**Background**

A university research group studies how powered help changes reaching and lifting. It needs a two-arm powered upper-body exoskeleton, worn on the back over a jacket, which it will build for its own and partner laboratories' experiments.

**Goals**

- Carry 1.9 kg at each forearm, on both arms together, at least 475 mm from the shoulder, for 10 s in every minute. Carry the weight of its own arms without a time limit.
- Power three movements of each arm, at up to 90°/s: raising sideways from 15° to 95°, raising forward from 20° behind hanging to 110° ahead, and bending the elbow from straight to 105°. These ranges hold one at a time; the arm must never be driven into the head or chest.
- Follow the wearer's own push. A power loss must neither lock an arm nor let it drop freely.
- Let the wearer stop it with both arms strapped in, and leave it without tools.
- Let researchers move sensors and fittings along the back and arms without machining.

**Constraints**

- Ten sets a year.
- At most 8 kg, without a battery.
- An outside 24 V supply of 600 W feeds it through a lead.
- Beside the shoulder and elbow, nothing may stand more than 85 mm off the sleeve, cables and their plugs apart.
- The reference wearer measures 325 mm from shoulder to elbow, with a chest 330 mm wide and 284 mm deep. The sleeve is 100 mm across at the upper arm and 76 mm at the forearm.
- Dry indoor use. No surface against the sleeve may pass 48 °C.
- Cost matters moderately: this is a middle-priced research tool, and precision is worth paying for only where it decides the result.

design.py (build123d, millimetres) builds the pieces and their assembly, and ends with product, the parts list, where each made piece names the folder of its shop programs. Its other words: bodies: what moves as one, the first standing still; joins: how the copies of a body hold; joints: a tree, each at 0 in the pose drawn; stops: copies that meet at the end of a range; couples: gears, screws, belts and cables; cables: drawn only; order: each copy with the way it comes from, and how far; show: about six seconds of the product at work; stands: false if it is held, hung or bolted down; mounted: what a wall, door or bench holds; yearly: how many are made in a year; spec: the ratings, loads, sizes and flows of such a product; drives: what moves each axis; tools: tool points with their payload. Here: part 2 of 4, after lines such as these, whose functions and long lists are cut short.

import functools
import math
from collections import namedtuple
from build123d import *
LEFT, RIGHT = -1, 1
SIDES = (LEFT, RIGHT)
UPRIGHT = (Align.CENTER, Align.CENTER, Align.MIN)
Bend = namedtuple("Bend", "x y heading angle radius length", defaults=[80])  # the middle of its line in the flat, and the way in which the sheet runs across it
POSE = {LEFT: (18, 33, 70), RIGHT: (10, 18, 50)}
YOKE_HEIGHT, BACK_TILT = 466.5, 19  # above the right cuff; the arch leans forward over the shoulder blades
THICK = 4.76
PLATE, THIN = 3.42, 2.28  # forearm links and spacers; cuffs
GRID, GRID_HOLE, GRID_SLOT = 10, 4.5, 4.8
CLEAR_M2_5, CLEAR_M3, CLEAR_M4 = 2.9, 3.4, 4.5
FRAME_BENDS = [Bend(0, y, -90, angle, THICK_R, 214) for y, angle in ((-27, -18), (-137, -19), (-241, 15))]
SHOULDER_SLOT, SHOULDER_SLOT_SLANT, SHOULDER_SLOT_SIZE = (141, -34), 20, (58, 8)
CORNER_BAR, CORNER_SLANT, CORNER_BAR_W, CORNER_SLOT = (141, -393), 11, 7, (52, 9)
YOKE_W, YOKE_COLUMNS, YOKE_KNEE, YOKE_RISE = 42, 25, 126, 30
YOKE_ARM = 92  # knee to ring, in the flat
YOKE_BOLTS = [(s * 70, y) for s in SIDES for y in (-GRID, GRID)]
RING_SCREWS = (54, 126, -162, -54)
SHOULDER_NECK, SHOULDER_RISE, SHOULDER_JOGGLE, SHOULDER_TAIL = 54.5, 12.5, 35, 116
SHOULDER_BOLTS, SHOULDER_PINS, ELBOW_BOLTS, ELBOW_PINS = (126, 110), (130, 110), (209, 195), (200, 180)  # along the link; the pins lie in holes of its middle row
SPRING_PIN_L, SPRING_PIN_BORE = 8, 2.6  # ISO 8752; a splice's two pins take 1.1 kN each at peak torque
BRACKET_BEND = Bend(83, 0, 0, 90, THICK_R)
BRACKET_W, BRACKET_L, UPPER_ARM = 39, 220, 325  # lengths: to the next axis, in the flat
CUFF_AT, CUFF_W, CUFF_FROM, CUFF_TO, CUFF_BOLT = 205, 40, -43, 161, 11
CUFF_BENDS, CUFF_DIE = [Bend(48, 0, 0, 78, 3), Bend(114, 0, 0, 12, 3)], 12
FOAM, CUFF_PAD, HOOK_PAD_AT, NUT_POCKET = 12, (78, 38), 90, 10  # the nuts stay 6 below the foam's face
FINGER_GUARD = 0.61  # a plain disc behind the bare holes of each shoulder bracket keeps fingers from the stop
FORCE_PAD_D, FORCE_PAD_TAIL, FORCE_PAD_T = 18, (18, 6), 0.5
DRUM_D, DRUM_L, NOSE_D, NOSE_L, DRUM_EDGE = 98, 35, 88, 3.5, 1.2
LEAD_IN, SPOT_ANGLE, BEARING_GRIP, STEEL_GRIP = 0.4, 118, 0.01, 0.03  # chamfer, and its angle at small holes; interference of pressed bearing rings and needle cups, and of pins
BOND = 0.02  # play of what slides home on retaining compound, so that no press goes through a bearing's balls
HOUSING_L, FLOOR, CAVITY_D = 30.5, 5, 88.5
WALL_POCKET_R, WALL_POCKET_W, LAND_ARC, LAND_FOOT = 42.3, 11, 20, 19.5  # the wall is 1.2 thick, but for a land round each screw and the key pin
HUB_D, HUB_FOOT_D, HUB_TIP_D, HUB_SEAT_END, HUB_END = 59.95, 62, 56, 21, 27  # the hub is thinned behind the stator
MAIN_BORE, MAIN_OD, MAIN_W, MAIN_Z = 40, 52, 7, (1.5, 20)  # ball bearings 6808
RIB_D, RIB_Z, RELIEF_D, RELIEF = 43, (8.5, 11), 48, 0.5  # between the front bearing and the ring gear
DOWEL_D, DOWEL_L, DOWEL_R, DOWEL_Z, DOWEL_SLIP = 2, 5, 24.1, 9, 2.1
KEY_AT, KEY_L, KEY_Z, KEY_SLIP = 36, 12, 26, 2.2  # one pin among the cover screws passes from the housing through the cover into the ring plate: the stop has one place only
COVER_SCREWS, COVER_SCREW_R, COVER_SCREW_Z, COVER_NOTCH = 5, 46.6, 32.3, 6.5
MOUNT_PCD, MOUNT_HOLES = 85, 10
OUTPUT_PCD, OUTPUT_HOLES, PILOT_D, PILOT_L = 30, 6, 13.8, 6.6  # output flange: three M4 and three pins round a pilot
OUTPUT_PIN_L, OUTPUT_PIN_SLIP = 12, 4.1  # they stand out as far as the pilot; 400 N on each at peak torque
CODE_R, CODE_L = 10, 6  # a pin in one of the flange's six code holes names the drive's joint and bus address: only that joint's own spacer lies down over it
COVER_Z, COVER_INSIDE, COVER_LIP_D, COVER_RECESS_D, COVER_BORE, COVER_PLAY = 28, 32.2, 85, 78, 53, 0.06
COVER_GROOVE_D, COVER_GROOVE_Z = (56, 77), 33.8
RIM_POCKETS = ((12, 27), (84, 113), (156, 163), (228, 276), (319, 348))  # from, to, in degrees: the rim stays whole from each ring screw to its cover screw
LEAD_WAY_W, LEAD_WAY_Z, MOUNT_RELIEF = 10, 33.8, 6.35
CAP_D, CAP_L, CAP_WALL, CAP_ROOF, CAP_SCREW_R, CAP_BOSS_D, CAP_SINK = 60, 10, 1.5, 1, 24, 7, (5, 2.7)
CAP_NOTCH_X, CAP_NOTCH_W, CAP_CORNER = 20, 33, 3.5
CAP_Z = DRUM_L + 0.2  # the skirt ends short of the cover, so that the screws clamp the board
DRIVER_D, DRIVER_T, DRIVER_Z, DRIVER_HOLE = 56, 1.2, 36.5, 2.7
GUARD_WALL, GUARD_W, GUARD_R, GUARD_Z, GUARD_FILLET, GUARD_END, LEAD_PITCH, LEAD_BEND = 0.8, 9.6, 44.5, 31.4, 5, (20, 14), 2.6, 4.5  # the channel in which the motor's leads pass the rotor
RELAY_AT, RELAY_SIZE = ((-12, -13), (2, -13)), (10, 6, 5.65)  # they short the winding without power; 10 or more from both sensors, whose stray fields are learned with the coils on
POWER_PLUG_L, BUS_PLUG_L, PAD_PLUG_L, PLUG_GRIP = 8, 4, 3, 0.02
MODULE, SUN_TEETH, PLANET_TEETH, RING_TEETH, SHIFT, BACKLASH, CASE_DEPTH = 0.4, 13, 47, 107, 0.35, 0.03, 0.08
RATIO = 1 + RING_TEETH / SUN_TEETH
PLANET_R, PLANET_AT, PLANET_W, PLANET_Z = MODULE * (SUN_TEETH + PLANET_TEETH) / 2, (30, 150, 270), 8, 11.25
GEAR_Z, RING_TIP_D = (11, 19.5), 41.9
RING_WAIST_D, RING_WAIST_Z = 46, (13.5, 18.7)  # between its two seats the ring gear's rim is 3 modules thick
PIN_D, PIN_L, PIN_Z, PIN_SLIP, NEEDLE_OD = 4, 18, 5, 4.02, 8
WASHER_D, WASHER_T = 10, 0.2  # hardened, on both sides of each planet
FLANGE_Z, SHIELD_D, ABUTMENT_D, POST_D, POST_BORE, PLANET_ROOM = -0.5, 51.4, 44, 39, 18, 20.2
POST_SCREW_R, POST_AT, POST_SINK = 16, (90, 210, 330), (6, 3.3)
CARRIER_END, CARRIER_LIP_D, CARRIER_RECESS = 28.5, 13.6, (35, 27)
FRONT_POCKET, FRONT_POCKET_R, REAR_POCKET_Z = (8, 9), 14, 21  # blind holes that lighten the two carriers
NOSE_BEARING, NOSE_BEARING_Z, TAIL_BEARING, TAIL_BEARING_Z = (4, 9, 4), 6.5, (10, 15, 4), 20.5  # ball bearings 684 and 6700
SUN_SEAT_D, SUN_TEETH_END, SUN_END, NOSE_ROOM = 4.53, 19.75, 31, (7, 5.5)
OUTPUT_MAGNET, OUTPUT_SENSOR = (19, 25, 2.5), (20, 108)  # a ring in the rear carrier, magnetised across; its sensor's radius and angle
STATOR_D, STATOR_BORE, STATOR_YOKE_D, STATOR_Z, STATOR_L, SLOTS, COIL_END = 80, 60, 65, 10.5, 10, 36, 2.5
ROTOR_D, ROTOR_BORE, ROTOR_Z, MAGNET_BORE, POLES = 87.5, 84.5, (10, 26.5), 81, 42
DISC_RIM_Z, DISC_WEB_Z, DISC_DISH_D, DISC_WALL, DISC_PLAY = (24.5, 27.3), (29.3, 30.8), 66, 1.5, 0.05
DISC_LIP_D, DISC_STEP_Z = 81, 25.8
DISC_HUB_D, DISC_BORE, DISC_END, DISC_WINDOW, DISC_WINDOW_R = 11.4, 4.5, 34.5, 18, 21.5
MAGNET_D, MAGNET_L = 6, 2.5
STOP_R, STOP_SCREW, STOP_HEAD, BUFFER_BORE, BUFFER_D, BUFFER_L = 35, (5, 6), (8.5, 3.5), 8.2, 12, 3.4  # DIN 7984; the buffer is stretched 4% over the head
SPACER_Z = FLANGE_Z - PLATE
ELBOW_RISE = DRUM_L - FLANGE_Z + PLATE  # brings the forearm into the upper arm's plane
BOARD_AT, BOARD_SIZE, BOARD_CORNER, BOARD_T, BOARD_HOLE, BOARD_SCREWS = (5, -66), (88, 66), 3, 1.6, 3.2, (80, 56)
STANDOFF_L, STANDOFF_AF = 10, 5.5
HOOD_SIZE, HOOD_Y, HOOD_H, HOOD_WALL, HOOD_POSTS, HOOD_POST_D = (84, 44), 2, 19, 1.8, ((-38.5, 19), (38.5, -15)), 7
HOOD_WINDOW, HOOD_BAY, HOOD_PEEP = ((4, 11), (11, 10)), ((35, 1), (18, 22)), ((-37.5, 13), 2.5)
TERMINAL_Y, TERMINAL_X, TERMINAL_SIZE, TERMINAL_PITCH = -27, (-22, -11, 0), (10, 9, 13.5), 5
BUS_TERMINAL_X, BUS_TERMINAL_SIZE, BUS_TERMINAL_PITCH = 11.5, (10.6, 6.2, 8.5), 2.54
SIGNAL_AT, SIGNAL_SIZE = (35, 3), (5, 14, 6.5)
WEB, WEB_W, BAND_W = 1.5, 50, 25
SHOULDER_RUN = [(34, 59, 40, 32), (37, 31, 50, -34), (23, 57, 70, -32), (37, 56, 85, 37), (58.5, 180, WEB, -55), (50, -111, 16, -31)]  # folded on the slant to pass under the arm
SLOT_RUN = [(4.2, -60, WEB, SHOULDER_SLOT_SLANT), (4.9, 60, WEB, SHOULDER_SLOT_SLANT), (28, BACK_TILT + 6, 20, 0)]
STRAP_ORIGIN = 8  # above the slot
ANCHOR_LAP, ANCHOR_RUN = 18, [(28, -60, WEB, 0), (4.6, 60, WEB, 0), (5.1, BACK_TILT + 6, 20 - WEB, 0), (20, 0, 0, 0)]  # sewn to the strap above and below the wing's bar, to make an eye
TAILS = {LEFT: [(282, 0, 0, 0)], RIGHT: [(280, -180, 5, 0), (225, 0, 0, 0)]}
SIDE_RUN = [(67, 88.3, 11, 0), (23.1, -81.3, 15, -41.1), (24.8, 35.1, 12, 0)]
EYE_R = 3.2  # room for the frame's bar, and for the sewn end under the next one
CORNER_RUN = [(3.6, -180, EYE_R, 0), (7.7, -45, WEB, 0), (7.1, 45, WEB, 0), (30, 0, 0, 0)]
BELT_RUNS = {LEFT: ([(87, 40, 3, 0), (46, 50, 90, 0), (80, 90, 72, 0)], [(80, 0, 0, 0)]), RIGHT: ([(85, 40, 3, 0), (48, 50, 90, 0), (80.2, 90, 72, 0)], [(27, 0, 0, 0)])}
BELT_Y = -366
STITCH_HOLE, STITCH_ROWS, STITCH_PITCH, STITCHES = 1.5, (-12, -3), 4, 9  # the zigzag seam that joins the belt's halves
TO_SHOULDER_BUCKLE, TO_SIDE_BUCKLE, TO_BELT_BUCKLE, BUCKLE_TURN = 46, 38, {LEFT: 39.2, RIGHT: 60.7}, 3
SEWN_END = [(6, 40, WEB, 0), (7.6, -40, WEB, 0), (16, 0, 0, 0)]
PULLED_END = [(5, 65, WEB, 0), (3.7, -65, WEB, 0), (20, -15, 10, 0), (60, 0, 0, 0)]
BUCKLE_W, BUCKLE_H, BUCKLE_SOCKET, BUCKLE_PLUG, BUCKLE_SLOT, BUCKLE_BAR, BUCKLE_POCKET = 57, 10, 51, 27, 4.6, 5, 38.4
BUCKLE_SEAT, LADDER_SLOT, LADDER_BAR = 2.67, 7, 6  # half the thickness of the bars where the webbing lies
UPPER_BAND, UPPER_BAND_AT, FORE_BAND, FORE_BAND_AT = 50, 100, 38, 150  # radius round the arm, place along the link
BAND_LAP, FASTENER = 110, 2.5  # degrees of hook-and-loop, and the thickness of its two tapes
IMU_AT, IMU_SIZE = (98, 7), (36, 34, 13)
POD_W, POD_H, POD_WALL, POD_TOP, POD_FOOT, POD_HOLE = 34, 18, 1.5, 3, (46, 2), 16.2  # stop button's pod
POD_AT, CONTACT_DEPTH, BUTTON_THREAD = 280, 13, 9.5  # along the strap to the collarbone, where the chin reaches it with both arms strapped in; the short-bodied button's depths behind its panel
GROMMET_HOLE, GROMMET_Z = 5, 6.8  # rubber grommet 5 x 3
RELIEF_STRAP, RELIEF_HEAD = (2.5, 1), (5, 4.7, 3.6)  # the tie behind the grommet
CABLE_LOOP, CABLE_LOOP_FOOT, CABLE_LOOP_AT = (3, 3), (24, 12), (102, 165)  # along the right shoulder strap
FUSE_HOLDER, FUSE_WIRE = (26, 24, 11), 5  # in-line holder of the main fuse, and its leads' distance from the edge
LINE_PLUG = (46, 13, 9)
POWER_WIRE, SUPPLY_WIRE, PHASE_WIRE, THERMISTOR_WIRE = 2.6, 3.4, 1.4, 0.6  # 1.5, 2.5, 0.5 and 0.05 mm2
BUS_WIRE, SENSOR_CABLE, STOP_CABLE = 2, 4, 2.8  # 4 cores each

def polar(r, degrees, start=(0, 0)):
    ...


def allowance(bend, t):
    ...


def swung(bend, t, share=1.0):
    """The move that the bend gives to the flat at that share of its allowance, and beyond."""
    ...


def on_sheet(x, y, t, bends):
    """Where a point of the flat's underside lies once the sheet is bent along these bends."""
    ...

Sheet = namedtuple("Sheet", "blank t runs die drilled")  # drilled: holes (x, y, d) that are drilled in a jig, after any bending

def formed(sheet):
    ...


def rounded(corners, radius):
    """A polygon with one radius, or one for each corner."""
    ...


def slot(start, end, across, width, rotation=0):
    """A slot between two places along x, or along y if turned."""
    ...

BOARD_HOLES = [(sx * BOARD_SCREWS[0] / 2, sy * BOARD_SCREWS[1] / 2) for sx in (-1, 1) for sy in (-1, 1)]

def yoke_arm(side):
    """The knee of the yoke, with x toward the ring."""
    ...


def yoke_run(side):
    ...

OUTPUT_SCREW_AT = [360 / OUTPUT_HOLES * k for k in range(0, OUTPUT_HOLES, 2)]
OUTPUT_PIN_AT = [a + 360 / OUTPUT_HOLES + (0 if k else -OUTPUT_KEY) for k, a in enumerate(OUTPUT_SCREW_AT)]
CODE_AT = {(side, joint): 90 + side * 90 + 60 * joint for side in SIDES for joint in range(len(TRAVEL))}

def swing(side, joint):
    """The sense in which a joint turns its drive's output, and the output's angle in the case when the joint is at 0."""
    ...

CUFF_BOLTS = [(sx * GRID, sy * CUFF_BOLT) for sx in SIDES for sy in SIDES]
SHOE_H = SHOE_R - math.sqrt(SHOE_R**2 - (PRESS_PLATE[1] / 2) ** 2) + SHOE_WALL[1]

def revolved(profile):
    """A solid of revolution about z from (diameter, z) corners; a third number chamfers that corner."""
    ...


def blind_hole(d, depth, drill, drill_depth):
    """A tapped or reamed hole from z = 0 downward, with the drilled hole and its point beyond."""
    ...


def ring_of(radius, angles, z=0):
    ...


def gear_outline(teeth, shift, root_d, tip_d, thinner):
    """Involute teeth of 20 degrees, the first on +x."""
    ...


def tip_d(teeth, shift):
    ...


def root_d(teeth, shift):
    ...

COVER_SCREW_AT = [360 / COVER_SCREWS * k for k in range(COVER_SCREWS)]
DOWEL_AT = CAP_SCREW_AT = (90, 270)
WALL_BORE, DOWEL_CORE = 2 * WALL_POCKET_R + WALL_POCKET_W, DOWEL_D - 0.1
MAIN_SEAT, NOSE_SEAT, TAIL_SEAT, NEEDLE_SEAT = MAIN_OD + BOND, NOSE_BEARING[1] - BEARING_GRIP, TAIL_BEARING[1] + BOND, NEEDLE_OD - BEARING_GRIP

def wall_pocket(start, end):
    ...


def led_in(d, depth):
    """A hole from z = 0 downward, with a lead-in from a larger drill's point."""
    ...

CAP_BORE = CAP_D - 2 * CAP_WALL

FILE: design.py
CAP_SEAT, COVER_SPIGOT = CAP_BORE - 0.1, CAVITY_D - COVER_PLAY
COVER = [(0, DRIVER_Z), (CAP_SEAT, DRIVER_Z, 0.3), (CAP_SEAT, DRUM_L), (DRUM_D, DRUM_L, 0.6), (DRUM_D, HOUSING_L, 0.3),
         (COVER_SPIGOT, HOUSING_L), (COVER_SPIGOT, COVER_Z, LEAD_IN), (COVER_LIP_D, COVER_Z), (COVER_LIP_D, HOUSING_L),
         (COVER_RECESS_D, HOUSING_L), (COVER_RECESS_D, COVER_INSIDE), (0, COVER_INSIDE)]


def with_bosses(d):
    """A bore into which the two cap screws' bosses stand."""
    boss, middle = CAP_BOSS_D / 2, d / 2 - CAP_CORNER
    aside = math.degrees(math.acos((CAP_SCREW_R**2 + middle**2 - (boss + CAP_CORNER) ** 2) / (2 * CAP_SCREW_R * middle)))
    centre, screw, rim = Vector(polar(middle, 90 - aside)), Vector(0, CAP_SCREW_R), Vector(polar(d / 2, 90 - aside))
    foot = screw + (centre - screw).normalized() * boss
    with BuildSketch() as room:
        with BuildLine():
            for s in (-1, 1):
                ThreePointArc((s * rim.X, rim.Y), (s * d / 2, 0), (s * rim.X, -rim.Y))
                ThreePointArc((foot.X, s * foot.Y), (0, s * (CAP_SCREW_R - boss)), (-foot.X, s * foot.Y))
                for t in (-1, 1):
                    RadiusArc((s * rim.X, t * rim.Y), (s * foot.X, t * foot.Y), -s * t * CAP_CORNER)
        make_face()
    return room.sketch


def cover_opening():
    return with_bosses(COVER_BORE)


def lead_way():
    outer, inner = -WALL_BORE / 2, -COVER_BORE / 2 + WALL_POCKET_W
    return rounded([(outer, -LEAD_WAY_W / 2), (inner, -LEAD_WAY_W / 2), (inner, LEAD_WAY_W / 2), (outer, LEAD_WAY_W / 2)], CAP_CORNER)


def cover_notch():
    return slot(COVER_SCREW_R - COVER_NOTCH / 2, DRUM_D / 2 + COVER_NOTCH, 0, COVER_NOTCH)


def make_drive_cover():
    with BuildPart() as cover:
        add(revolved(COVER))
        extrude(Plane.XY.offset(COVER_Z) * cover_opening(), amount=DRUM_L, mode=Mode.SUBTRACT)
        with BuildSketch(Plane.XY.offset(COVER_INSIDE)):  # thinned between the board's seat and the rim
            Circle(COVER_GROOVE_D[1] / 2)
            Circle(COVER_GROOVE_D[0] / 2, mode=Mode.SUBTRACT)
        extrude(amount=COVER_GROOVE_Z - COVER_INSIDE, mode=Mode.SUBTRACT)
        with BuildSketch(Plane.XY.offset(COVER_Z)):  # the rim is hollowed over the housing's pockets
            add([wall_pocket(*ends) for ends in RIM_POCKETS])
        extrude(amount=COVER_GROOVE_Z - COVER_Z, mode=Mode.SUBTRACT)
        with BuildSketch(Plane.XY.offset(COVER_Z)):  # way for the motor's leads
            add(lead_way())
        extrude(amount=LEAD_WAY_Z - COVER_Z, mode=Mode.SUBTRACT)
        with BuildSketch(Plane.XY.offset(COVER_SCREW_Z)):  # the screws' heads lie under the ring plate
            with PolarLocations(0, COVER_SCREWS):
                add(cover_notch())
        extrude(amount=DRUM_L, mode=Mode.SUBTRACT)
        with Locations(ring_of(MOUNT_PCD / 2, RING_SCREWS, COVER_Z)):  # the spigot is cut back round the mounting threads
            Cylinder(MOUNT_RELIEF / 2, HOUSING_L - COVER_Z, align=UPRIGHT, mode=Mode.SUBTRACT)
        for d, radius, angles in ((CLEAR_M2_5, COVER_SCREW_R, COVER_SCREW_AT), (DOWEL_SLIP, COVER_SCREW_R, [KEY_AT]), (4, MOUNT_PCD / 2, RING_SCREWS), (2.5, CAP_SCREW_R, CAP_SCREW_AT)):
            with Locations(ring_of(radius, angles)):
                Cylinder(d / 2, DRIVER_Z, align=UPRIGHT, mode=Mode.SUBTRACT)
        with Locations(Pos(*polar(COVER_SCREW_R, KEY_AT), HOUSING_L) * Rot(180, 0, 0)):
            add(led_in(DOWEL_SLIP, 1), mode=Mode.SUBTRACT)
    return cover.part


CAP_TOP, DRIVER_TOP = DRUM_L + CAP_L, DRIVER_Z + DRIVER_T
CAP = [(0, CAP_TOP), (CAP_D, CAP_TOP, 0.6), (CAP_D, CAP_Z), (CAP_BORE, CAP_Z, 0.3), (CAP_BORE, DRIVER_TOP), (0, DRIVER_TOP)]


def cap_room():
    return with_bosses(CAP_BORE)


def cap_notch():
    return rounded([(CAP_NOTCH_X, -CAP_NOTCH_W / 2), (CAP_D / 2 + 5, -CAP_NOTCH_W / 2), (CAP_D / 2 + 5, CAP_NOTCH_W / 2), (CAP_NOTCH_X, CAP_NOTCH_W / 2)], CAP_CORNER)


def make_drive_cap():
    with BuildPart() as cap:
        add(revolved(CAP))
        extrude(Plane.XY.offset(DRIVER_TOP) * cap_room(), amount=CAP_TOP - CAP_ROOF - DRIVER_TOP, mode=Mode.SUBTRACT)
        extrude(Plane.XY.offset(DRIVER_TOP) * cap_notch(), amount=CAP_L, mode=Mode.SUBTRACT)
        with Locations(ring_of(CAP_SCREW_R, CAP_SCREW_AT, CAP_TOP)):
            CounterBoreHole(CLEAR_M2_5 / 2, CAP_SINK[0] / 2, CAP_SINK[1])
    return cap.part


GUARD_OUT, WAY_PLAY = WALL_BORE / 2, (LEAD_WAY_W - GUARD_W) / 2
LEAD_R, LEAD_Z = GUARD_R + GUARD_WALL + PHASE_WIRE / 2 + 0.1, GUARD_Z + GUARD_WALL + PHASE_WIRE / 2 + 0.1


def guard_section(inset, bend):
    """Along the pocket, round a bend of that radius and under the cover, from that far behind the guard's face outward."""
    r, z = GUARD_R + inset, GUARD_Z + inset
    return rounded([(-GUARD_END[0], z), (-r, z), (-r, FLOOR), (-GUARD_OUT, FLOOR), (-GUARD_OUT, LEAD_WAY_Z), (-GUARD_END[0], LEAD_WAY_Z)], (0, bend, 0, 0, 0, 0))


def make_lead_guard():
    """A channel with its back to the rotor: its edges are bonded to the housing's wall, and the cover closes it."""
    with BuildPart() as guard:
        extrude(Plane.XZ * guard_section(0, GUARD_FILLET), amount=GUARD_W / 2, both=True)
        with BuildSketch(Plane.XY.offset(GUARD_Z)):  # a tray under the board's solder pads
            with Locations((-GUARD_END[0], 0)):
                Rectangle(COVER_BORE / 2 - GUARD_END[0] + 4, GUARD_END[1], align=(Align.MAX, Align.CENTER))
        extrude(amount=COVER_INSIDE - GUARD_Z)
        extrude(Plane.XZ * guard_section(GUARD_WALL, LEAD_BEND - LEAD_R + GUARD_R + GUARD_WALL), amount=GUARD_W / 2 - GUARD_WALL, both=True, mode=Mode.SUBTRACT)
        with Locations((-GUARD_END[0], 0, COVER_INSIDE)):  # here the leads spread to their pads
            Box(COVER_BORE / 2 - GUARD_END[0] + 2, GUARD_W, LEAD_WAY_Z - COVER_INSIDE, align=(Align.MAX, Align.CENTER, Align.MIN), mode=Mode.SUBTRACT)
        with Locations((-GUARD_OUT, 0, FLOOR)):  # and here they come in, below the rotor
            Box(WALL_POCKET_W, GUARD_W - 2 * GUARD_WALL, LEAD_BEND, align=(Align.MIN, Align.CENTER, Align.MIN), mode=Mode.SUBTRACT)
        Cylinder(GUARD_OUT - BOND, LEAD_WAY_Z, align=UPRIGHT, mode=Mode.INTERSECT)
        with BuildSketch(Plane.XY.offset(HOUSING_L - RELIEF)):  # clear of the corners of the cover's way
            with Locations((-GUARD_OUT, 0)):
                Rectangle(2 * CAP_CORNER, LEAD_WAY_W)
            with Locations((WAY_PLAY - GUARD_OUT, 0)):
                RectangleRounded(LEAD_WAY_W, GUARD_W, CAP_CORNER - WAY_PLAY, align=(Align.MIN, Align.CENTER), mode=Mode.SUBTRACT)
        extrude(amount=LEAD_WAY_Z - HOUSING_L + RELIEF, mode=Mode.SUBTRACT)
    return guard.part


# ---------------------------------------------------------------- planetary stage
MAIN_JOURNAL, OUTPUT_PIN_HOLE = MAIN_BORE + BEARING_GRIP, (PIN_D - STEEL_GRIP, OUTPUT_PIN_L - PILOT_L, 3.8, OUTPUT_PIN_L - PILOT_L + 0.8)
CODE_HOLE = (DOWEL_D, CODE_L / 2, DOWEL_CORE, CODE_L / 2 + 1)
OUTPUT_HOLE, POST_HOLE, PIN_HOLE = (4, 8.4, 3.3, 9.8), (3, 7.5, 2.5, 9), (PIN_D - STEEL_GRIP, GEAR_Z[0] - PIN_Z, 3.8, GEAR_Z[0] - PIN_Z + 0.8)
CARRIER = [(0, FLANGE_Z - PILOT_L), (PILOT_D, FLANGE_Z - PILOT_L, 0.6), (PILOT_D, FLANGE_Z), (SHIELD_D, FLANGE_Z, 0.3), (SHIELD_D, MAIN_Z[0] - RELIEF),
           (ABUTMENT_D, MAIN_Z[0] - RELIEF), (ABUTMENT_D, MAIN_Z[0]), (MAIN_JOURNAL, MAIN_Z[0]), (MAIN_JOURNAL, RIB_Z[0] + 0.5), (POST_D, RIB_Z[0] + 1.5),
           (POST_D, GEAR_Z[1], 0.3), (POST_BORE, GEAR_Z[1]), (POST_BORE, GEAR_Z[0]), (NOSE_SEAT, GEAR_Z[0], 0.3), (NOSE_SEAT, NOSE_BEARING_Z),
           (NOSE_ROOM[0], NOSE_BEARING_Z), NOSE_ROOM, (0, NOSE_ROOM[1])]


def make_output_carrier():
    with BuildPart() as carrier:
        add(revolved(CARRIER))
        with Locations(ring_of(PLANET_R, PLANET_AT, GEAR_Z[0])):  # three posts stay between the planets
            Cylinder(PLANET_ROOM / 2, GEAR_Z[1], align=UPRIGHT, mode=Mode.SUBTRACT)
            add(blind_hole(*PIN_HOLE), mode=Mode.SUBTRACT)
        with Locations(ring_of(POST_SCREW_R, POST_AT, GEAR_Z[1])):
            add(blind_hole(*POST_HOLE), mode=Mode.SUBTRACT)
        for hole, radius, angles in ((OUTPUT_HOLE, OUTPUT_PCD / 2, OUTPUT_SCREW_AT), (OUTPUT_PIN_HOLE, OUTPUT_PCD / 2, OUTPUT_PIN_AT), (CODE_HOLE, CODE_R, CODE_AT.values())):
            with Locations([p * Rot(180, 0, 0) for p in ring_of(radius, angles, FLANGE_Z)]):
                add(blind_hole(*hole), mode=Mode.SUBTRACT)
        with Locations(ring_of(FRONT_POCKET_R, POST_AT, FLANGE_Z)):
            Cylinder(FRONT_POCKET[0] / 2, FRONT_POCKET[1], align=UPRIGHT, mode=Mode.SUBTRACT)
    return carrier.part


TAIL_BEARING_END, OUTPUT_MAGNET_Z, MAGNET_SEAT = TAIL_BEARING_Z + TAIL_BEARING[2], CARRIER_END - OUTPUT_MAGNET[2], OUTPUT_MAGNET[1] + DISC_PLAY
REAR_CARRIER = [(MAIN_JOURNAL, GEAR_Z[1], LEAD_IN), (MAIN_JOURNAL, HUB_END), (ABUTMENT_D, HUB_END), (ABUTMENT_D, CARRIER_END, 0.3), (CARRIER_RECESS[0], CARRIER_END), CARRIER_RECESS,
                (MAGNET_SEAT, CARRIER_RECESS[1]), (MAGNET_SEAT, OUTPUT_MAGNET_Z), (TAIL_SEAT, OUTPUT_MAGNET_Z, LEAD_IN), (TAIL_SEAT, TAIL_BEARING_Z), (CARRIER_LIP_D, TAIL_BEARING_Z),
                (CARRIER_LIP_D, GEAR_Z[1])]
REAR_PIN_HOLE = (PIN_SLIP, PIN_Z + PIN_L - GEAR_Z[1] + 0.5, PIN_HOLE[2], PIN_Z + PIN_L - GEAR_Z[1] + 1.3)  # blind, to keep the grease in
REAR_POCKET_AT = range(0, 360, 60)


def make_rear_carrier():
    with BuildPart() as carrier:
        add(revolved(REAR_CARRIER))
        with Locations([p * Rot(180, 0, 0) for p in ring_of(PLANET_R, PLANET_AT, GEAR_Z[1])]):
            add(blind_hole(*REAR_PIN_HOLE), mode=Mode.SUBTRACT)
            add(led_in(PIN_SLIP, 1), mode=Mode.SUBTRACT)
        with Locations(ring_of(POST_SCREW_R, POST_AT, CARRIER_END)):
            CounterBoreHole(CLEAR_M3 / 2, POST_SINK[0] / 2, POST_SINK[1])
        with Locations(ring_of(POST_SCREW_R, REAR_POCKET_AT, REAR_POCKET_Z)):
            Cylinder(POST_SINK[0] / 2, CARRIER_END, align=UPRIGHT, mode=Mode.SUBTRACT)
    return carrier.part


# Only the knurl stands above the teeth's root, so the hob runs through; the teeth end over the nose bearing, clear of it and of the carrier
SUN_NOSE_D = NOSE_BEARING[0] - BOND
SUN_SHAFT = [(0, NOSE_BEARING_Z), (SUN_NOSE_D, NOSE_BEARING_Z, 0.3), (SUN_NOSE_D, GEAR_Z[0]), (SUN_SEAT_D, GEAR_Z[0]), (SUN_SEAT_D, SUN_END, 0.3), (0, SUN_END)]  # the rotor's seat is knurled


def make_sun_pinion():
    with BuildPart() as sun:
        add(revolved(SUN_SHAFT))
        teeth = gear_outline(SUN_TEETH, SHIFT, root_d(SUN_TEETH, SHIFT), tip_d(SUN_TEETH, SHIFT), BACKLASH)
        extrude(Plane.XY.offset(GEAR_Z[0]) * teeth, amount=SUN_TEETH_END - GEAR_Z[0], dir=(0, 0, 1))
    return sun.part


PLANET_D = tip_d(PLANET_TEETH, -SHIFT)
PLANET_BLANK = [(NEEDLE_SEAT, 0, 0.3), (PLANET_D + 1, 0), (PLANET_D + 1, PLANET_W), (NEEDLE_SEAT, PLANET_W, 0.3)]


def make_planet_gear():
    with BuildPart() as planet:
        extrude(gear_outline(PLANET_TEETH, -SHIFT, root_d(PLANET_TEETH, -SHIFT), PLANET_D, BACKLASH), amount=PLANET_W, dir=(0, 0, 1))
        add(revolved(PLANET_BLANK), mode=Mode.INTERSECT)
    return planet.part


RING_GEAR_BLANK = [(RING_TIP_D, GEAR_Z[0]), (MAIN_OD, GEAR_Z[0], LEAD_IN), (MAIN_OD, RING_WAIST_Z[0]), (RING_WAIST_D, RING_WAIST_Z[0]), (RING_WAIST_D, RING_WAIST_Z[1]), (MAIN_OD, RING_WAIST_Z[1]),
                   (MAIN_OD, MAIN_Z[1], 0.3), (RELIEF_D, MAIN_Z[1]), (RELIEF_D, GEAR_Z[1]), (RING_TIP_D, GEAR_Z[1])]


def ring_gear_gaps():
    return gear_outline(RING_TEETH, -SHIFT, RING_TIP_D, tip_d(RING_TEETH, -SHIFT) + MODULE / 2, -BACKLASH)


def make_ring_gear():
    with BuildPart() as ring:
        add(revolved(RING_GEAR_BLANK))
        extrude(Plane.XY.offset(GEAR_Z[0]) * ring_gear_gaps(), amount=GEAR_Z[1] - GEAR_Z[0], dir=(0, 0, 1), mode=Mode.SUBTRACT)
        with Locations(ring_of(DOWEL_R, DOWEL_AT, GEAR_Z[0])):  # the dowels are pressed in here, and the gear is turned until they drop into the rib
            Cylinder(DOWEL_D / 2, RING_WAIST_Z[0] - GEAR_Z[0], align=UPRIGHT, mode=Mode.SUBTRACT)
    return ring.part


# ---------------------------------------------------------------- motor
DISC_SEAT_D, MAGNET_Z, TAIL_JOURNAL = ROTOR_BORE - DISC_PLAY, DISC_END - MAGNET_L, TAIL_BEARING[0] + BEARING_GRIP
ROTOR_DISC = [(DISC_BORE, MAGNET_Z), (MAGNET_D + DISC_PLAY, MAGNET_Z), (MAGNET_D + DISC_PLAY, DISC_END), (DISC_HUB_D, DISC_END, 0.5),
              (DISC_HUB_D, DISC_WEB_Z[1]), (DISC_DISH_D + 2 * DISC_WALL, DISC_WEB_Z[1], 1), (DISC_DISH_D + 2 * DISC_WALL, DISC_RIM_Z[1]), (ROTOR_D, DISC_RIM_Z[1]),
              (ROTOR_D, ROTOR_Z[1]), (DISC_SEAT_D, ROTOR_Z[1]), (DISC_SEAT_D, DISC_RIM_Z[0], 0.3), (DISC_LIP_D, DISC_RIM_Z[0]), (DISC_LIP_D, DISC_STEP_Z), (DISC_DISH_D, DISC_STEP_Z),
              (DISC_DISH_D, DISC_WEB_Z[0]), (DISC_HUB_D, DISC_WEB_Z[0]), (DISC_HUB_D, TAIL_BEARING_END), (TAIL_JOURNAL, TAIL_BEARING_END), (TAIL_JOURNAL, SUN_TEETH_END, LEAD_IN),
              (DISC_BORE, SUN_TEETH_END, 0.3)]
DISC_WINDOW_AT = range(0, 360, 60)


def make_rotor_disc():
    with BuildPart() as disc:
        add(revolved(ROTOR_DISC))
        with Locations(ring_of(DISC_WINDOW_R, DISC_WINDOW_AT, DISC_WEB_Z[1])):
            Hole(DISC_WINDOW / 2)
    return disc.part


def make_motor_stator():
    with BuildPart() as stator:
        with BuildSketch(Plane.XY.offset(STATOR_Z)):
            Circle(STATOR_D / 2)
            Circle(STATOR_BORE / 2, mode=Mode.SUBTRACT)
            with PolarLocations((STATOR_D + STATOR_YOKE_D) / 4 + 1, SLOTS, 180 / SLOTS):
                Rectangle((STATOR_D - STATOR_YOKE_D) / 2 + 2, 3.6, mode=Mode.SUBTRACT)
        extrude(amount=STATOR_L)
    return stator.part


def make_motor_winding():
    """One coil round each tooth; neighbours meet in the slots."""
    with BuildPart() as winding:
        add(revolved([(STATOR_YOKE_D + 0.4, STATOR_Z - COIL_END, 1), (STATOR_D - 2, STATOR_Z - COIL_END, 1), (STATOR_D - 2, STATOR_Z + STATOR_L + COIL_END, 1), (STATOR_YOKE_D + 0.4, STATOR_Z + STATOR_L + COIL_END, 1)]))
        add(make_motor_stator(), mode=Mode.SUBTRACT)
    return winding.part


def make_motor_rotor():
    with BuildPart() as rotor:
        add(revolved([(ROTOR_BORE, ROTOR_Z[0]), (ROTOR_D, ROTOR_Z[0]), (ROTOR_D, ROTOR_Z[1]), (ROTOR_BORE, ROTOR_Z[1])]))
        with BuildSketch(Plane.XY.offset(STATOR_Z)):
            with PolarLocations((MAGNET_BORE + ROTOR_BORE) / 4 + 0.1, POLES):
                Rectangle((ROTOR_BORE - MAGNET_BORE) / 2 + 0.2, 5)
        extrude(amount=STATOR_L)
    return rotor.part


def make_driver_board():
    with BuildPart() as board:
        Cylinder(DRIVER_D / 2, DRIVER_T, align=UPRIGHT)
        with Locations(ring_of(CAP_SCREW_R, CAP_SCREW_AT, DRIVER_T)):
            Hole(DRIVER_HOLE / 2)
    return board.part


# ---------------------------------------------------------------- controller and stop button
def make_controller_board():
    with BuildPart() as board:
        with BuildSketch():
            RectangleRounded(*BOARD_SIZE, BOARD_CORNER)
            with Locations(BOARD_HOLES + [(x, y + HOOD_Y) for x, y in HOOD_POSTS]):
                Circle(BOARD_HOLE / 2, mode=Mode.SUBTRACT)
        extrude(amount=BOARD_T)
    return board.part


def make_controller_hood():
    """Open along its long sides for the terminals' wires and for air."""
    with BuildPart() as hood:
        with BuildSketch():
            RectangleRounded(*HOOD_SIZE, 1.5)
        extrude(amount=HOOD_H)
        Box(HOOD_SIZE[0] - 2 * HOOD_WALL, HOOD_SIZE[1], HOOD_H - HOOD_WALL, align=UPRIGHT, mode=Mode.SUBTRACT)
        with Locations(*HOOD_POSTS):
            Cylinder(HOOD_POST_D / 2 - 0.1, HOOD_H, align=UPRIGHT)
            Cylinder(1.2, 10, align=UPRIGHT, mode=Mode.SUBTRACT)  # for tapping screws
        with BuildSketch():
            for at, size in (HOOD_WINDOW, HOOD_BAY):
                with Locations(at):
                    RectangleRounded(*size, 1.5)
            with Locations(HOOD_PEEP[0]):
                Circle(HOOD_PEEP[1] / 2)
        extrude(amount=HOOD_H, mode=Mode.SUBTRACT)
    return hood.part


def make_stop_pod():
    """Sewn to the front of the right shoulder strap."""
    foot, sole = POD_FOOT
    with BuildPart() as pod:
        with BuildSketch():
            RectangleRounded(foot, foot, 6)
            with GridLocations(foot - 8, foot - 8, 2, 2):
                Circle(1.25, mode=Mode.SUBTRACT)
        extrude(amount=sole)
        with BuildSketch():
            RectangleRounded(POD_W, POD_W, 9)
        extrude(amount=POD_H)
        chamfer(pod.edges().group_by(Axis.Z)[-1], 1)
        with BuildSketch():
            RectangleRounded(POD_W - 2 * POD_WALL, POD_W - 2 * POD_WALL, 9 - POD_WALL)
        extrude(amount=POD_H - POD_TOP, mode=Mode.SUBTRACT)
        Cylinder(POD_HOLE / 2, POD_H, align=UPRIGHT, mode=Mode.SUBTRACT)
        with Locations((-POD_W / 2, 0, GROMMET_Z)):
            Cylinder(GROMMET_HOLE / 2, 4 * POD_WALL, rotation=(0, 90, 0), mode=Mode.SUBTRACT)
    return pod.part


# ---------------------------------------------------------------- harness
def webbing(width, ahead, behind, stitches=()):
    """A length of webbing along x, curled by one run of rows on each side of the origin."""
    runs, ends = [], []
    for way, rows in ((1, ahead), (-1, behind)):
        x, run = 0, []
        for straight, angle, radius, skew in rows:
            x += straight
            if angle:
                bend = Bend(0, 0, 90 - way * 90 + skew, angle, radius, 4 * width)
                along = allowance(bend, WEB) / math.cos(math.radians(skew))
                run.append(bend._replace(x=way * (x + along / 2)))
                x += along
        runs.append(run)
        ends.append(way * x)
    with BuildSketch() as blank:
        with Locations((sum(ends) / 2, 0)):
            Rectangle(ends[0] - ends[1], width)
        if stitches:
            with Locations(*stitches):
                Circle(STITCH_HOLE / 2, mode=Mode.SUBTRACT)
    return Sheet(blank.sketch, WEB, [run for run in runs if run], 0, [])


def handed(rows, side):
    return [(straight, angle, radius, side * skew) for straight, angle, radius, skew in rows]


def on_webbing(sheet, x, y=0):
    return on_sheet(x, y, WEB, [b for run in sheet.runs for b in run if b.x * x > 0 and abs(b.x) - allowance(b, WEB) < abs(x)])


def round_bar(straight, end, way):
    """A strap's end in a buckle: half a turn round the bar, that way, and back along itself."""
    return [(straight, way * 180, BUCKLE_TURN, 0), *[(s, way * angle, radius, skew) for s, angle, radius, skew in end]]


def shoulder_strap_flat(side):
    return webbing(WEB_W, handed(SHOULDER_RUN, side) + round_bar(TO_SHOULDER_BUCKLE, SEWN_END, 1), handed(SLOT_RUN + TAILS[side], side))


def strap_anchor_flat():
    return webbing(WEB_W, [(ANCHOR_LAP, 0, 0, 0)], ANCHOR_RUN)


def side_strap_flat(side):
    return webbing(WEB_W, handed(SIDE_RUN, side) + round_bar(TO_SIDE_BUCKLE, PULLED_END, -1), CORNER_RUN)


def belt_flat(side):
    ahead, behind = BELT_RUNS[side]
    seam = [(side * STITCH_ROWS[k % 2], STITCH_PITCH * (k - STITCHES // 2)) for k in range(STITCHES)]
    return webbing(WEB_W, ahead + round_bar(TO_BELT_BUCKLE[side], SEWN_END if side == LEFT else PULLED_END, -1), behind, seam)


def arm_band_flat(radius):
    """Over the link's middle, in through both slots, round the arm, and lapped on top of it."""
    down = [(GRID - GRID_SLOT / 2, 90, WEB, 0), (2, -90, WEB, 0)]
    across, lap = 2 * (down[0][0] + 3 * WEB + 2), WEB + FASTENER
    return webbing(BAND_W, [*down, (2, 180, radius, 0), (across - 2, 0, 0, 0)], [*down, (2, 180, radius + lap / 2, 0), (across, BAND_LAP, radius + lap, 0), (2, 0, 0, 0)])


def band_fastener(radius):
    """The hook tape and the loop tape, pressed together in a band's lap; about y, from -z toward -x."""
    with BuildPart() as tapes:
        with BuildSketch(Plane.YZ):
            with Locations((0, -radius - WEB - FASTENER / 2)):
                Rectangle(BAND_W, FASTENER)
        revolve(axis=Axis.Y, revolution_arc=BAND_LAP)
    return tapes.part


def make_strap_anchor():
    return formed(strap_anchor_flat())


def make_left_shoulder_strap():
    return formed(shoulder_strap_flat(LEFT))


def make_right_shoulder_strap():
    return formed(shoulder_strap_flat(RIGHT))


def make_left_side_strap():
    return formed(side_strap_flat(LEFT))


def make_right_side_strap():
    return formed(side_strap_flat(RIGHT))


def make_left_belt():
    return formed(belt_flat(LEFT))


def make_right_belt():
    return formed(belt_flat(RIGHT))


def make_upper_arm_band():
    return formed(arm_band_flat(UPPER_BAND))


def make_forearm_band():
    return formed(arm_band_flat(FORE_BAND))


# ---------------------------------------------------------------- standard and bought parts
def headed(profile, key, depth):
    with BuildPart() as screw:
        add(revolved(profile))
        with BuildSketch(Plane.XY.offset(max(p[1] for p in profile))):
            RegularPolygon(key / 2, 6, major_radius=False)
        extrude(amount=-depth, mode=Mode.SUBTRACT)
    return screw.part


def cap_screw(d, length):  # ISO 4762
    head, key = {2.5: (4.5, 2), 3: (5.5, 2.5), 4: (7, 3)}[d]
    return headed([(0, -length), (d, -length, d * 0.12), (d, 0), (head, 0), (head, d, d * 0.1), (0, d)], key, d * 0.55)


def make_stop_screw():
    (d, length), (head, high) = STOP_SCREW, STOP_HEAD
    return headed([(0, -length), (d, -length, d * 0.12), (d, 0), (head, 0), (head, high, 0.3), (0, high)], 3, 2.7)


def ring(bore, outside, length, edge=0):
    """A plain ring from z = 0, with that chamfer on its outside."""
    corner = (edge,) if edge else ()
    return revolved([(bore, 0), (outside, 0, *corner), (outside, length, *corner), (bore, length)])


def make_stop_buffer():
    return ring(BUFFER_BORE, BUFFER_D, BUFFER_L)

def make_thrust_washer():
    return ring(PIN_D + 0.1, WASHER_D, WASHER_T)


def make_output_magnet():
    return ring(*OUTPUT_MAGNET, 0.15)


def make_spring_pin():
    with BuildPart() as tube:
        add(ring(SPRING_PIN_BORE, GRID_HOLE + STEEL_GRIP, SPRING_PIN_L, 0.5))
        Box(GRID_HOLE, 0.4, SPRING_PIN_L, align=(Align.MIN, Align.CENTER, Align.MIN), mode=Mode.SUBTRACT)
    return tube.part


def button_screw(d, length):  # ISO 7380
    head, high, key = {3: (5.7, 1.65, 2), 4: (7.6, 2.2, 2.5)}[d]
    with BuildPart() as screw:
        with BuildSketch(Plane.XZ):
            with BuildLine():
                Polyline((0.2 * head, high), (0, high), (0, -length), (0.38 * d, -length), (d / 2, 0.12 * d - length), (d / 2, 0), (head / 2, 0), (head / 2, 0.15 * high))
                RadiusArc((head / 2, 0.15 * high), (0.2 * head, high), -0.6 * head)
            make_face()
        revolve(axis=Axis.Z)
        with BuildSketch(Plane.XY.offset(high)):
            RegularPolygon(key / 2, 6, major_radius=False)
        extrude(amount=-0.6 * high, mode=Mode.SUBTRACT)
    return screw.part


def make_lock_nut():  # ISO 10511, M4
    with BuildPart() as nut:
        with BuildSketch():
            RegularPolygon(3.5, 6, major_radius=False)
        extrude(amount=3.2)
        add(revolved([(0, 3.2), (6.6, 3.2), (6.6, 5, 0.5), (0, 5)]))
        Cylinder(2, 5, align=UPRIGHT, mode=Mode.SUBTRACT)
    return nut.part


def make_hood_screw():  # tapping screw 2.9 x 9.5
    with BuildPart() as screw:
        add(revolved([(0, -9.5), (0.6, -9.5), (2.9, -7.2), (2.9, 0), (5.5, 0), (5.5, 1.4), (3.6, 2.4), (0, 2.4)]))
        with Locations((0, 0, 2.4)):
            for turn in (0, 90):
                Box(2.8, 0.6, 2.6, rotation=(0, 0, turn), mode=Mode.SUBTRACT)
    return screw.part


def make_standoff():
    with BuildPart() as standoff:
        with BuildSketch():
            RegularPolygon(STANDOFF_AF / 2, 6, major_radius=False)
            Circle(1.5, mode=Mode.SUBTRACT)
        extrude(amount=STANDOFF_L)
    return standoff.part


def make_grommet():
    """Its outer flange seats at z = 0."""
    return revolved([(3, 1.5, 0.3), (8, 1.5, 0.5), (8, 0), (GROMMET_HOLE, 0), (GROMMET_HOLE, -POD_WALL), (8, -POD_WALL), (8, -POD_WALL - 1.5, 0.5), (3, -POD_WALL - 1.5, 0.3)])


def make_relief_tie():
    """A cable tie 2.5 x 100, drawn tight round the stop cable, along y."""
    r, (wide, thick) = STOP_CABLE / 2, RELIEF_STRAP
    with BuildPart() as tie:
        with Locations((-r - thick / 2, 0, -r - RELIEF_HEAD[2] / 2)):
            Box(*RELIEF_HEAD)
            fillet(tie.edges().filter_by(Axis.Z), RELIEF_HEAD[0] / 5)
            fillet(tie.faces().sort_by(Axis.Z)[0].edges(), thick / 3)
            Box(2 * thick, wide + 0.6, RELIEF_HEAD[2], mode=Mode.SUBTRACT)
            Box(thick, wide, RELIEF_HEAD[2])  # the tail, cut flush
        with BuildSketch(Plane.XZ):
            for size, mode in ((r + thick, Mode.ADD), (r, Mode.SUBTRACT)):
                Circle(size, mode=mode)
                Rectangle(size, size, align=Align.MAX, mode=mode)
        extrude(amount=wide / 2, both=True)
    return tie.part


def make_fuse_holder():
    """Its leads leave along x; the cap over the blade fuse points to +y."""
    long, high, thick = FUSE_HOLDER
    with BuildPart() as holder:
        with BuildSketch():
            with Locations((0, -FUSE_WIRE)):
                RectangleRounded(long, 2 * FUSE_WIRE, 2, align=(Align.CENTER, Align.MIN))
                RectangleRounded(long - 8, high, 2, align=(Align.CENTER, Align.MIN))
        extrude(amount=thick / 2, both=True)
        with Locations([(s * long / 2, 0) for s in SIDES]):
            Cylinder(2.2, 10, rotation=(0, 90, 0), mode=Mode.SUBTRACT)
    return holder.part


def pin(d, length):
    return revolved([(0, 0), (d, 0, d / 10), (d, length, d / 10), (0, length)])


def bearing_ring(bore, outside, width, outer):
    """A ring of a sealed ball bearing; the outer one carries the seals."""
    lip, shoulder = bore + 0.3 * (outside - bore), bore + 0.7 * (outside - bore)
    if outer:
        return revolved([(lip + 0.2, 0.3), (shoulder, 0.3), (shoulder, 0), (outside, 0, 0.25), (outside, width, 0.25), (shoulder, width), (shoulder, width - 0.3), (lip + 0.2, width - 0.3)])
    return revolved([(bore, 0, 0.25), (lip, 0), (lip, width), (bore, width, 0.25)])


def make_needle_bearing():  # HK0408
    return revolved([(PIN_D + 0.03, 0), (NEEDLE_OD, 0, 0.3), (NEEDLE_OD, PLANET_W, 0.3), (PIN_D + 0.03, PLANET_W)])


def make_encoder_magnet():
    return revolved([(0, 0), (MAGNET_D, 0, 0.15), (MAGNET_D, MAGNET_L, 0.15), (0, MAGNET_L)])


def board_socket(size):
    """Lies on a board at z = 0, with its mouth at x = 0, facing +x."""
    long, wide, high = size
    with BuildPart() as socket:
        Box(long, wide, high, align=(Align.MAX, Align.CENTER, Align.MIN))
        with Locations((0, 0, high / 2)):
            Box(long, wide - 1.2, high - 1.2, mode=Mode.SUBTRACT)
        with Locations((0, wide / 2 - 0.9, high - 0.9)):  # the key
            Box(long / 2, 0.6, 0.6, align=(Align.MAX, Align.CENTER, Align.CENTER))
    return socket.part


def board_plug(size, out):
    long, wide, high = size
    with BuildPart() as plug:
        Box(out, wide, high, align=(Align.MIN, Align.CENTER, Align.MIN))
        chamfer(plug.edges().filter_by(Axis.X), 0.8)
        with Locations((0, 0, high / 2)):
            Box(long / 2, wide - 1.2 + PLUG_GRIP, high - 1.2 + PLUG_GRIP, align=(Align.MAX, Align.CENTER, Align.CENTER))
        with Locations((0, wide / 2 - 0.6, high - 0.6)):
            Box(long / 2, 1.3, 1.3, align=(Align.MAX, Align.CENTER, Align.CENTER), mode=Mode.SUBTRACT)
    return plug.part


def terminal_block(size, pitch, poles):
    """A screw terminal; the wires come from -y."""
    wide, deep, high = size
    with BuildPart() as block:
        with BuildSketch(Plane.YZ):
            Polygon((-deep / 2, 0), (deep / 2, 0), (deep / 2, high), (0.4 * pitch - deep / 2, high), (-deep / 2, high - 0.8 * pitch), align=None)
        extrude(amount=wide / 2, both=True)
        for x in (pitch * (k - (poles - 1) / 2) for k in range(poles)):
            with Locations((x, -deep / 2, 0.7 * pitch)):
                Box(0.72 * pitch, deep, 0.76 * pitch, mode=Mode.SUBTRACT)
            with Locations((x, 0.5, high)):
                Cylinder(0.36 * pitch, 3, mode=Mode.SUBTRACT)
                Box(0.6 * pitch, 0.14 * pitch, 4.6, mode=Mode.SUBTRACT)
    return block.part


def make_terminal():
    return terminal_block(TERMINAL_SIZE, TERMINAL_PITCH, 2)


def make_bus_terminal():
    return terminal_block(BUS_TERMINAL_SIZE, BUS_TERMINAL_PITCH, 4)


def make_damping_relay():
    with BuildPart() as relay:
        Box(*RELAY_SIZE, align=UPRIGHT)
        chamfer(relay.edges().group_by(Axis.Z)[-1], 0.4)
    return relay.part


def make_signal_socket():
    with BuildPart() as socket:
        Box(*SIGNAL_SIZE, align=UPRIGHT)
        with Locations((0, 0, 2)):
            Box(SIGNAL_SIZE[0] - 1.6, SIGNAL_SIZE[1] - 1.6, SIGNAL_SIZE[2], align=UPRIGHT, mode=Mode.SUBTRACT)
    return socket.part


def make_signal_plug():
    with BuildPart() as plug:
        Box(SIGNAL_SIZE[0] - 1.6 + PLUG_GRIP, SIGNAL_SIZE[1] - 1.6, SIGNAL_SIZE[2], align=UPRIGHT)
        with Locations((0, 0, SIGNAL_SIZE[2] - 1)):
            Box(*SIGNAL_SIZE[:2], 1, align=UPRIGHT)
    return plug.part


def make_line_plug():
    """A two-pole locking connector in a power lead, along x."""
    long, wide, high = LINE_PLUG
    with BuildPart() as plug:
        Box(long, wide, high, align=UPRIGHT)
        chamfer(plug.edges().filter_by(Axis.X), 1.5)
        with Locations((0, 0, high)):
            Box(long / 3, 4, 1.5, align=UPRIGHT)  # the latch
        with Locations([(s * long / 2, y, high / 2) for s in SIDES for y in (-3, 3)]):
            Cylinder(2.2, 10, rotation=(0, 90, 0), mode=Mode.SUBTRACT)
    return plug.part


def tape_winding(long, d, bore):
    """Tape wound round a cable or a joint in it, along z."""
    waist = (3 * d + bore) / 4
    return revolved([(bore, -long / 2), (bore + 2, -long / 2), (waist, -long / 6), (d, long / 8), (waist, long / 3), (bore + 2, long / 2), (bore, long / 2)])


def make_cable_loop():
    """A tape sewn down on both sides of the stop cable, which runs along x; its feet lie on z = 0."""
    with BuildPart() as loop:
        with BuildSketch(Plane.YZ):
            Rectangle(CABLE_LOOP_FOOT[0], WEB, align=(Align.CENTER, Align.MIN))
            Rectangle(CABLE_LOOP[0] + 2 * WEB, CABLE_LOOP[1] + WEB, align=(Align.CENTER, Align.MIN))
            fillet(vertices().group_by(Axis.Y)[-1], WEB + 0.5)
            Rectangle(*CABLE_LOOP, align=(Align.CENTER, Align.MIN), mode=Mode.SUBTRACT)
        extrude(amount=CABLE_LOOP_FOOT[1] / 2, both=True)
    return loop.part


def cable_wrap(size, width):
    """Hook-and-loop tape, wound round something of that section, along z."""
    with BuildPart() as wrap:
        with BuildSketch():
            RectangleRounded(size[0] + 2 * WEB, size[1] + 2 * WEB, WEB + 0.5)
            Rectangle(*size, mode=Mode.SUBTRACT)
        extrude(amount=width / 2, both=True)
    return wrap.part


def make_inertial_sensor():
    with BuildPart() as case:
        with BuildSketch():
            RectangleRounded(*IMU_SIZE[:2], 3)
        extrude(amount=IMU_SIZE[2])
        chamfer(case.edges().group_by(Axis.Z)[-1], 0.8)
        with Locations((-IMU_SIZE[0] / 2, 0, IMU_SIZE[2] / 2)):
            Box(8, 10, 5, mode=Mode.SUBTRACT)  # its socket
    return case.part


def make_force_pad():
    with BuildPart() as pad:
        with BuildSketch():
            Circle(FORCE_PAD_D / 2)
            Rectangle(*FORCE_PAD_TAIL, align=(Align.MIN, Align.CENTER))
        extrude(amount=FORCE_PAD_T)
    return pad.part


def buckle_half(length, flat):
    with BuildPart() as half:
        with BuildSketch(Plane.XZ):
            Polygon((0, -BUCKLE_H / 2), (flat, -BUCKLE_H / 2), (length, -2), (length, 2), (flat, BUCKLE_H / 2), (0, BUCKLE_H / 2), align=None)
        extrude(amount=BUCKLE_W / 2, both=True)
        fillet(half.edges().group_by(Axis.X)[-1].filter_by(Axis.Z), 3)
        with Locations((length - BUCKLE_BAR - BUCKLE_SLOT / 2, 0)):
            Box(BUCKLE_SLOT, WEB_W + 1, BUCKLE_H, mode=Mode.SUBTRACT)
    return half.part


def make_buckle_socket():
    with BuildPart() as socket:
        add(buckle_half(BUCKLE_SOCKET, 27))
        with Locations([(22, s * 0.62 * BUCKLE_W) for s in SIDES]):
            Cylinder(13, BUCKLE_H, mode=Mode.SUBTRACT)  # bays for the fingers
        Box(BUCKLE_POCKET, 48, 6, align=(Align.MIN, Align.CENTER, Align.CENTER), mode=Mode.SUBTRACT)
        with Locations((9, 0)):
            Box(24, BUCKLE_W, 6, align=(Align.MIN, Align.CENTER, Align.CENTER), mode=Mode.SUBTRACT)
    return socket.part


def make_buckle_plug():
    with BuildPart() as plug:
        add(buckle_half(BUCKLE_PLUG, 5))
        with BuildSketch(Plane.XY.offset(WEB - BUCKLE_SEAT)):  # the ladder lock's last bar pinches the tail on the strap; lifting it slackens the strap
            with Locations((BUCKLE_PLUG - BUCKLE_BAR, 0)):
                RectangleRounded(BUCKLE_BAR + LADDER_SLOT + LADDER_BAR, BUCKLE_W, 2, align=(Align.MIN, Align.CENTER))
            with Locations((BUCKLE_PLUG, 0)):
                Rectangle(LADDER_SLOT, WEB_W + 1, align=(Align.MIN, Align.CENTER), mode=Mode.SUBTRACT)
        extrude(amount=2 * WEB)
        with BuildSketch():
            for s in SIDES:  # the prongs
                add(rounded([(0, s * 18.6), (0, s * 23.7), (-9.2, s * 23.7), (-9.2, s * 28), (-23, s * 26), (-37, s * 14), (-37, s * 10), (-23, s * 18.6)][::s], 0))
            Rectangle(30, 7, align=(Align.MAX, Align.CENTER))
        extrude(amount=2.8, both=True)
    return plug.part


def make_stop_button_body():
    """Emergency stop of 16 mm; the collar seats at z = 0."""
    with BuildPart() as body:
        add(revolved([(0, -BUTTON_THREAD), (16, -BUTTON_THREAD), (16, 0), (20, 0), (20, 5, 1), (13.4, 5), (13.4, 0), (0, 0)]))
    return body.part


def make_stop_button_contacts():
    with BuildPart() as contacts:
        with Locations((0, 0, -CONTACT_DEPTH)):
            Box(17.3, 17.8, CONTACT_DEPTH - BUTTON_THREAD, align=UPRIGHT)
    return contacts.part


def make_stop_button_head():
    with BuildPart() as head:
        add(revolved([(0, 4), (13.3, 4), (13.3, 9.5), (30, 9.5, 1.5), (30, 20), (0, 20)]))
        fillet(head.edges().group_by(Axis.Z)[-1], 6)
    return head.part


def make_stop_button_nut():
    return revolved([(16, -POD_TOP - 4), (20, -POD_TOP - 4, 0.5), (20, -POD_TOP), (16, -POD_TOP)])


# ---------------------------------------------------------------- where things lie
BACK = Pos(0, 0, YOKE_HEIGHT) * Rot(90 - BACK_TILT, 0, 0)  # the back frame's flat; its z points away from the wearer
YOKE = BACK * Pos(0, 0, THICK)
PANEL, WAIST = (BACK * on_sheet(0, y, THICK, FRAME_BENDS) * Pos(0, -y) for y in (BOARD_AT[1], BELT_Y))
BOARD = PANEL * Pos(*BOARD_AT, THICK + STANDOFF_L)
FLIP = Rot(180, 0, 0)
JOINTS, LIMBS, LINK_T = ("abduction", "flexion", "elbow"), ("shoulder", "upper arm", "forearm"), (THICK + FINGER_GUARD, THICK, PLATE)
Drive = namedtuple("Drive", "name on moves case turn sense side joint")  # turn: the output's angle in the case


def drive_on(ring, side, joint):
    name, (sense, zero) = ("left ", "right ")[side > 0], swing(side, joint)
    case = ring * Pos(0, 0, THICK + DRUM_L) * FLIP
    return Drive(name + JOINTS[joint], name + LIMBS[joint - 1] if joint else "frame", name + LIMBS[joint], case, sense * (zero + POSE[side][joint]), sense, side, joint)


def output(drive):
    return drive.case * Rot(0, 0, drive.turn)


def link_on(drive):
    return output(drive) * Pos(0, 0, SPACER_Z - LINK_T[drive.joint])


def ring_under(drive):
    return drive.case * FLIP * Pos(0, 0, -THICK - DRUM_L)


def bracket_leg(drive):
    """The flat's coordinates on the shoulder bracket's forward leg."""
    return link_on(drive) * swung(BRACKET_BEND, THICK)


def arm(side):
    centre = (yoke_arm(side) * Pos(YOKE_ARM, 0)).position
    abduction = drive_on(YOKE * on_sheet(centre.X, centre.Y, THICK, yoke_run(side)) * Rot(0, 0, 270 - side * (90 - YOKE_RISE)), side, 0)
    flexion = drive_on(bracket_leg(abduction) * Pos(BRACKET_L, 0, THICK + SHOULDER_RISE) * Rot(0, 0, 180), side, 1)
    elbow = drive_on(link_on(flexion) * Pos(UPPER_ARM, 0, 2 * THICK + ELBOW_RISE) * Rot(0, 180, 0), side, 2)
    return abduction, flexion, elbow


ARMS = {side: arm(side) for side in SIDES}
DRIVES = [drive for side in SIDES for drive in ARMS[side]]
ABDUCTIONS, FLEXIONS, ELBOWS = zip(*ARMS.values())


def rotor(drive):
    return drive.case * Rot(0, 0, RATIO * drive.turn)


def planet(drive, at):
    return output(drive) * Rot(0, 0, at) * Pos(PLANET_R, 0, PLANET_Z) * Rot(0, 0, -(drive.turn + at) * RING_TEETH / PLANET_TEETH)


def spacer_on(drive):
    return output(drive) * Pos(0, 0, SPACER_Z)


def stop_on(drive):
    return drive.case * Pos(STOP_R, 0) * FLIP


def cuff_on(side):
    return link_on(ARMS[side][2]) * Pos(CUFF_AT, 0) * Rot(0, 0, side * 90) * FLIP


def band_on(drive):
    """Its +x points to the front of the upper arm, and to the top of the forearm."""
    return link_on(drive) * Pos(BAND_AT[drive.joint], 0, LINK_T[drive.joint] + WEB) * Rot(0, 0, drive.side * 90) * FLIP


def fastener_on(drive):
    band = arm_band_flat(BAND_R[drive.joint])
    lap = band.runs[1][-1]
    return band_on(drive) * on_webbing(band, lap.x + allowance(lap, WEB) / 2) * Pos(0, 0, WEB + lap.radius)


def pad_seats(side):
    """In the hook and on the band's shoe, with z toward the forearm and x toward the elbow."""
    band = arm_band_flat(FORE_BAND)
    hook = cuff_on(side) * on_sheet(HOOK_PAD_AT, 0, THIN, CUFF_BENDS) * Pos(0, 0, THIN)
    shoe = band_on(ARMS[side][2]) * on_webbing(band, band.runs[1][-2].x) * Pos(0, 0, WEB + SHOE_H)
    return [seat * Rot(0, 0, -side * 90) for seat in (hook, shoe)]


def shoulder_strap_at(side):
    return BACK * Pos(side * SHOULDER_SLOT[0], SHOULDER_SLOT[1]) * Rot(0, 0, 90) * Pos(STRAP_ORIGIN, 0) * FLIP


def anchor_on(side):
    return shoulder_strap_at(side) * Pos(0, 0, WEB)


def side_strap_at(side):
    return WAIST * Pos(side * CORNER_BAR[0], CORNER_BAR[1]) * Rot(0, 0, 90 - side * CORNER_SLANT) * Pos(0, 0, THICK - 2 * EYE_R) * FLIP


def belt_at(side):
    return WAIST * Pos(0, BELT_Y, THICK + WEB * (1.5 + side / 2)) * Rot(0, 0, 90 - side * 90) * FLIP


def buckle_on(place, strap):
    """The mouth of the buckle to whose socket that strap is sewn, with z away from the wearer."""
    turn = strap.runs[0][-len(SEWN_END)]
    face = Pos(0, 0, WEB) if turn.angle > 0 else FLIP
    return place * on_webbing(strap, turn.x - allowance(turn, WEB) / 2) * face * Pos(BUCKLE_SOCKET - BUCKLE_BAR + 0.1, 0, BUCKLE_SEAT)


def over_strap(x):
    """The outer face of the right shoulder strap, x along it."""
    return shoulder_strap_at(RIGHT) * on_webbing(shoulder_strap_flat(RIGHT), x) * FLIP


BAND_R, BAND_AT = {1: UPPER_BAND, 2: FORE_BAND}, {1: UPPER_BAND_AT, 2: FORE_BAND_AT}
BUCKLES = [buckle_on(belt_at(LEFT), belt_flat(LEFT))] + [buckle_on(shoulder_strap_at(side), shoulder_strap_flat(side)) for side in SIDES]
POD = over_strap(POD_AT)
BUTTON = POD * Pos(0, 0, POD_H)
IMU = link_on(ARMS[LEFT][2]) * Pos(*IMU_AT, PLATE)
SIGNAL = BOARD * Pos(*SIGNAL_AT, BOARD_T)
PAD_SEATS = {side: pad_seats(side) for side in SIDES}
GROMMET = POD * Pos(-POD_W / 2, 0, GROMMET_Z) * Rot(0, -90, 0)

# A bolt: its kind, the face under its head, and the sheet that it grips
Bolt = namedtuple("Bolt", "kind body seat grip")
BOLTS, SPRING_PINS = [Bolt("Long bolt", "frame", BACK * Pos(*p) * FLIP, 2 * THICK) for p in YOKE_BOLTS], []
for abduction, flexion, elbow in ARMS.values():
    BOLTS += [Bolt("Shoulder bolt", abduction.moves, bracket_leg(abduction) * Pos(x, s * GRID) * FLIP, 2 * THICK) for x in SHOULDER_BOLTS for s in SIDES]
    BOLTS += [Bolt("Long bolt", flexion.moves, link_on(flexion) * Pos(x, s * GRID) * FLIP, 2 * THICK) for x in ELBOW_BOLTS for s in SIDES]
    BOLTS += [Bolt("Bolt", elbow.moves, link_on(elbow) * Pos(CUFF_AT + y, x, PLATE), PLATE + THIN) for x, y in CUFF_BOLTS]
    SPRING_PINS += [bracket_leg(abduction) * Pos(x, 0, THICK - SPRING_PIN_L / 2) for x in SHOULDER_PINS] + [link_on(flexion) * Pos(x, 0, THICK - SPRING_PIN_L / 2) for x in ELBOW_PINS]


def bolts_of(kind):
    return [b for b in BOLTS if b.kind == kind]


def lying(frame, at, along, across=None):
    return frame * Location(Plane(origin=at, x_dir=across, z_dir=along))
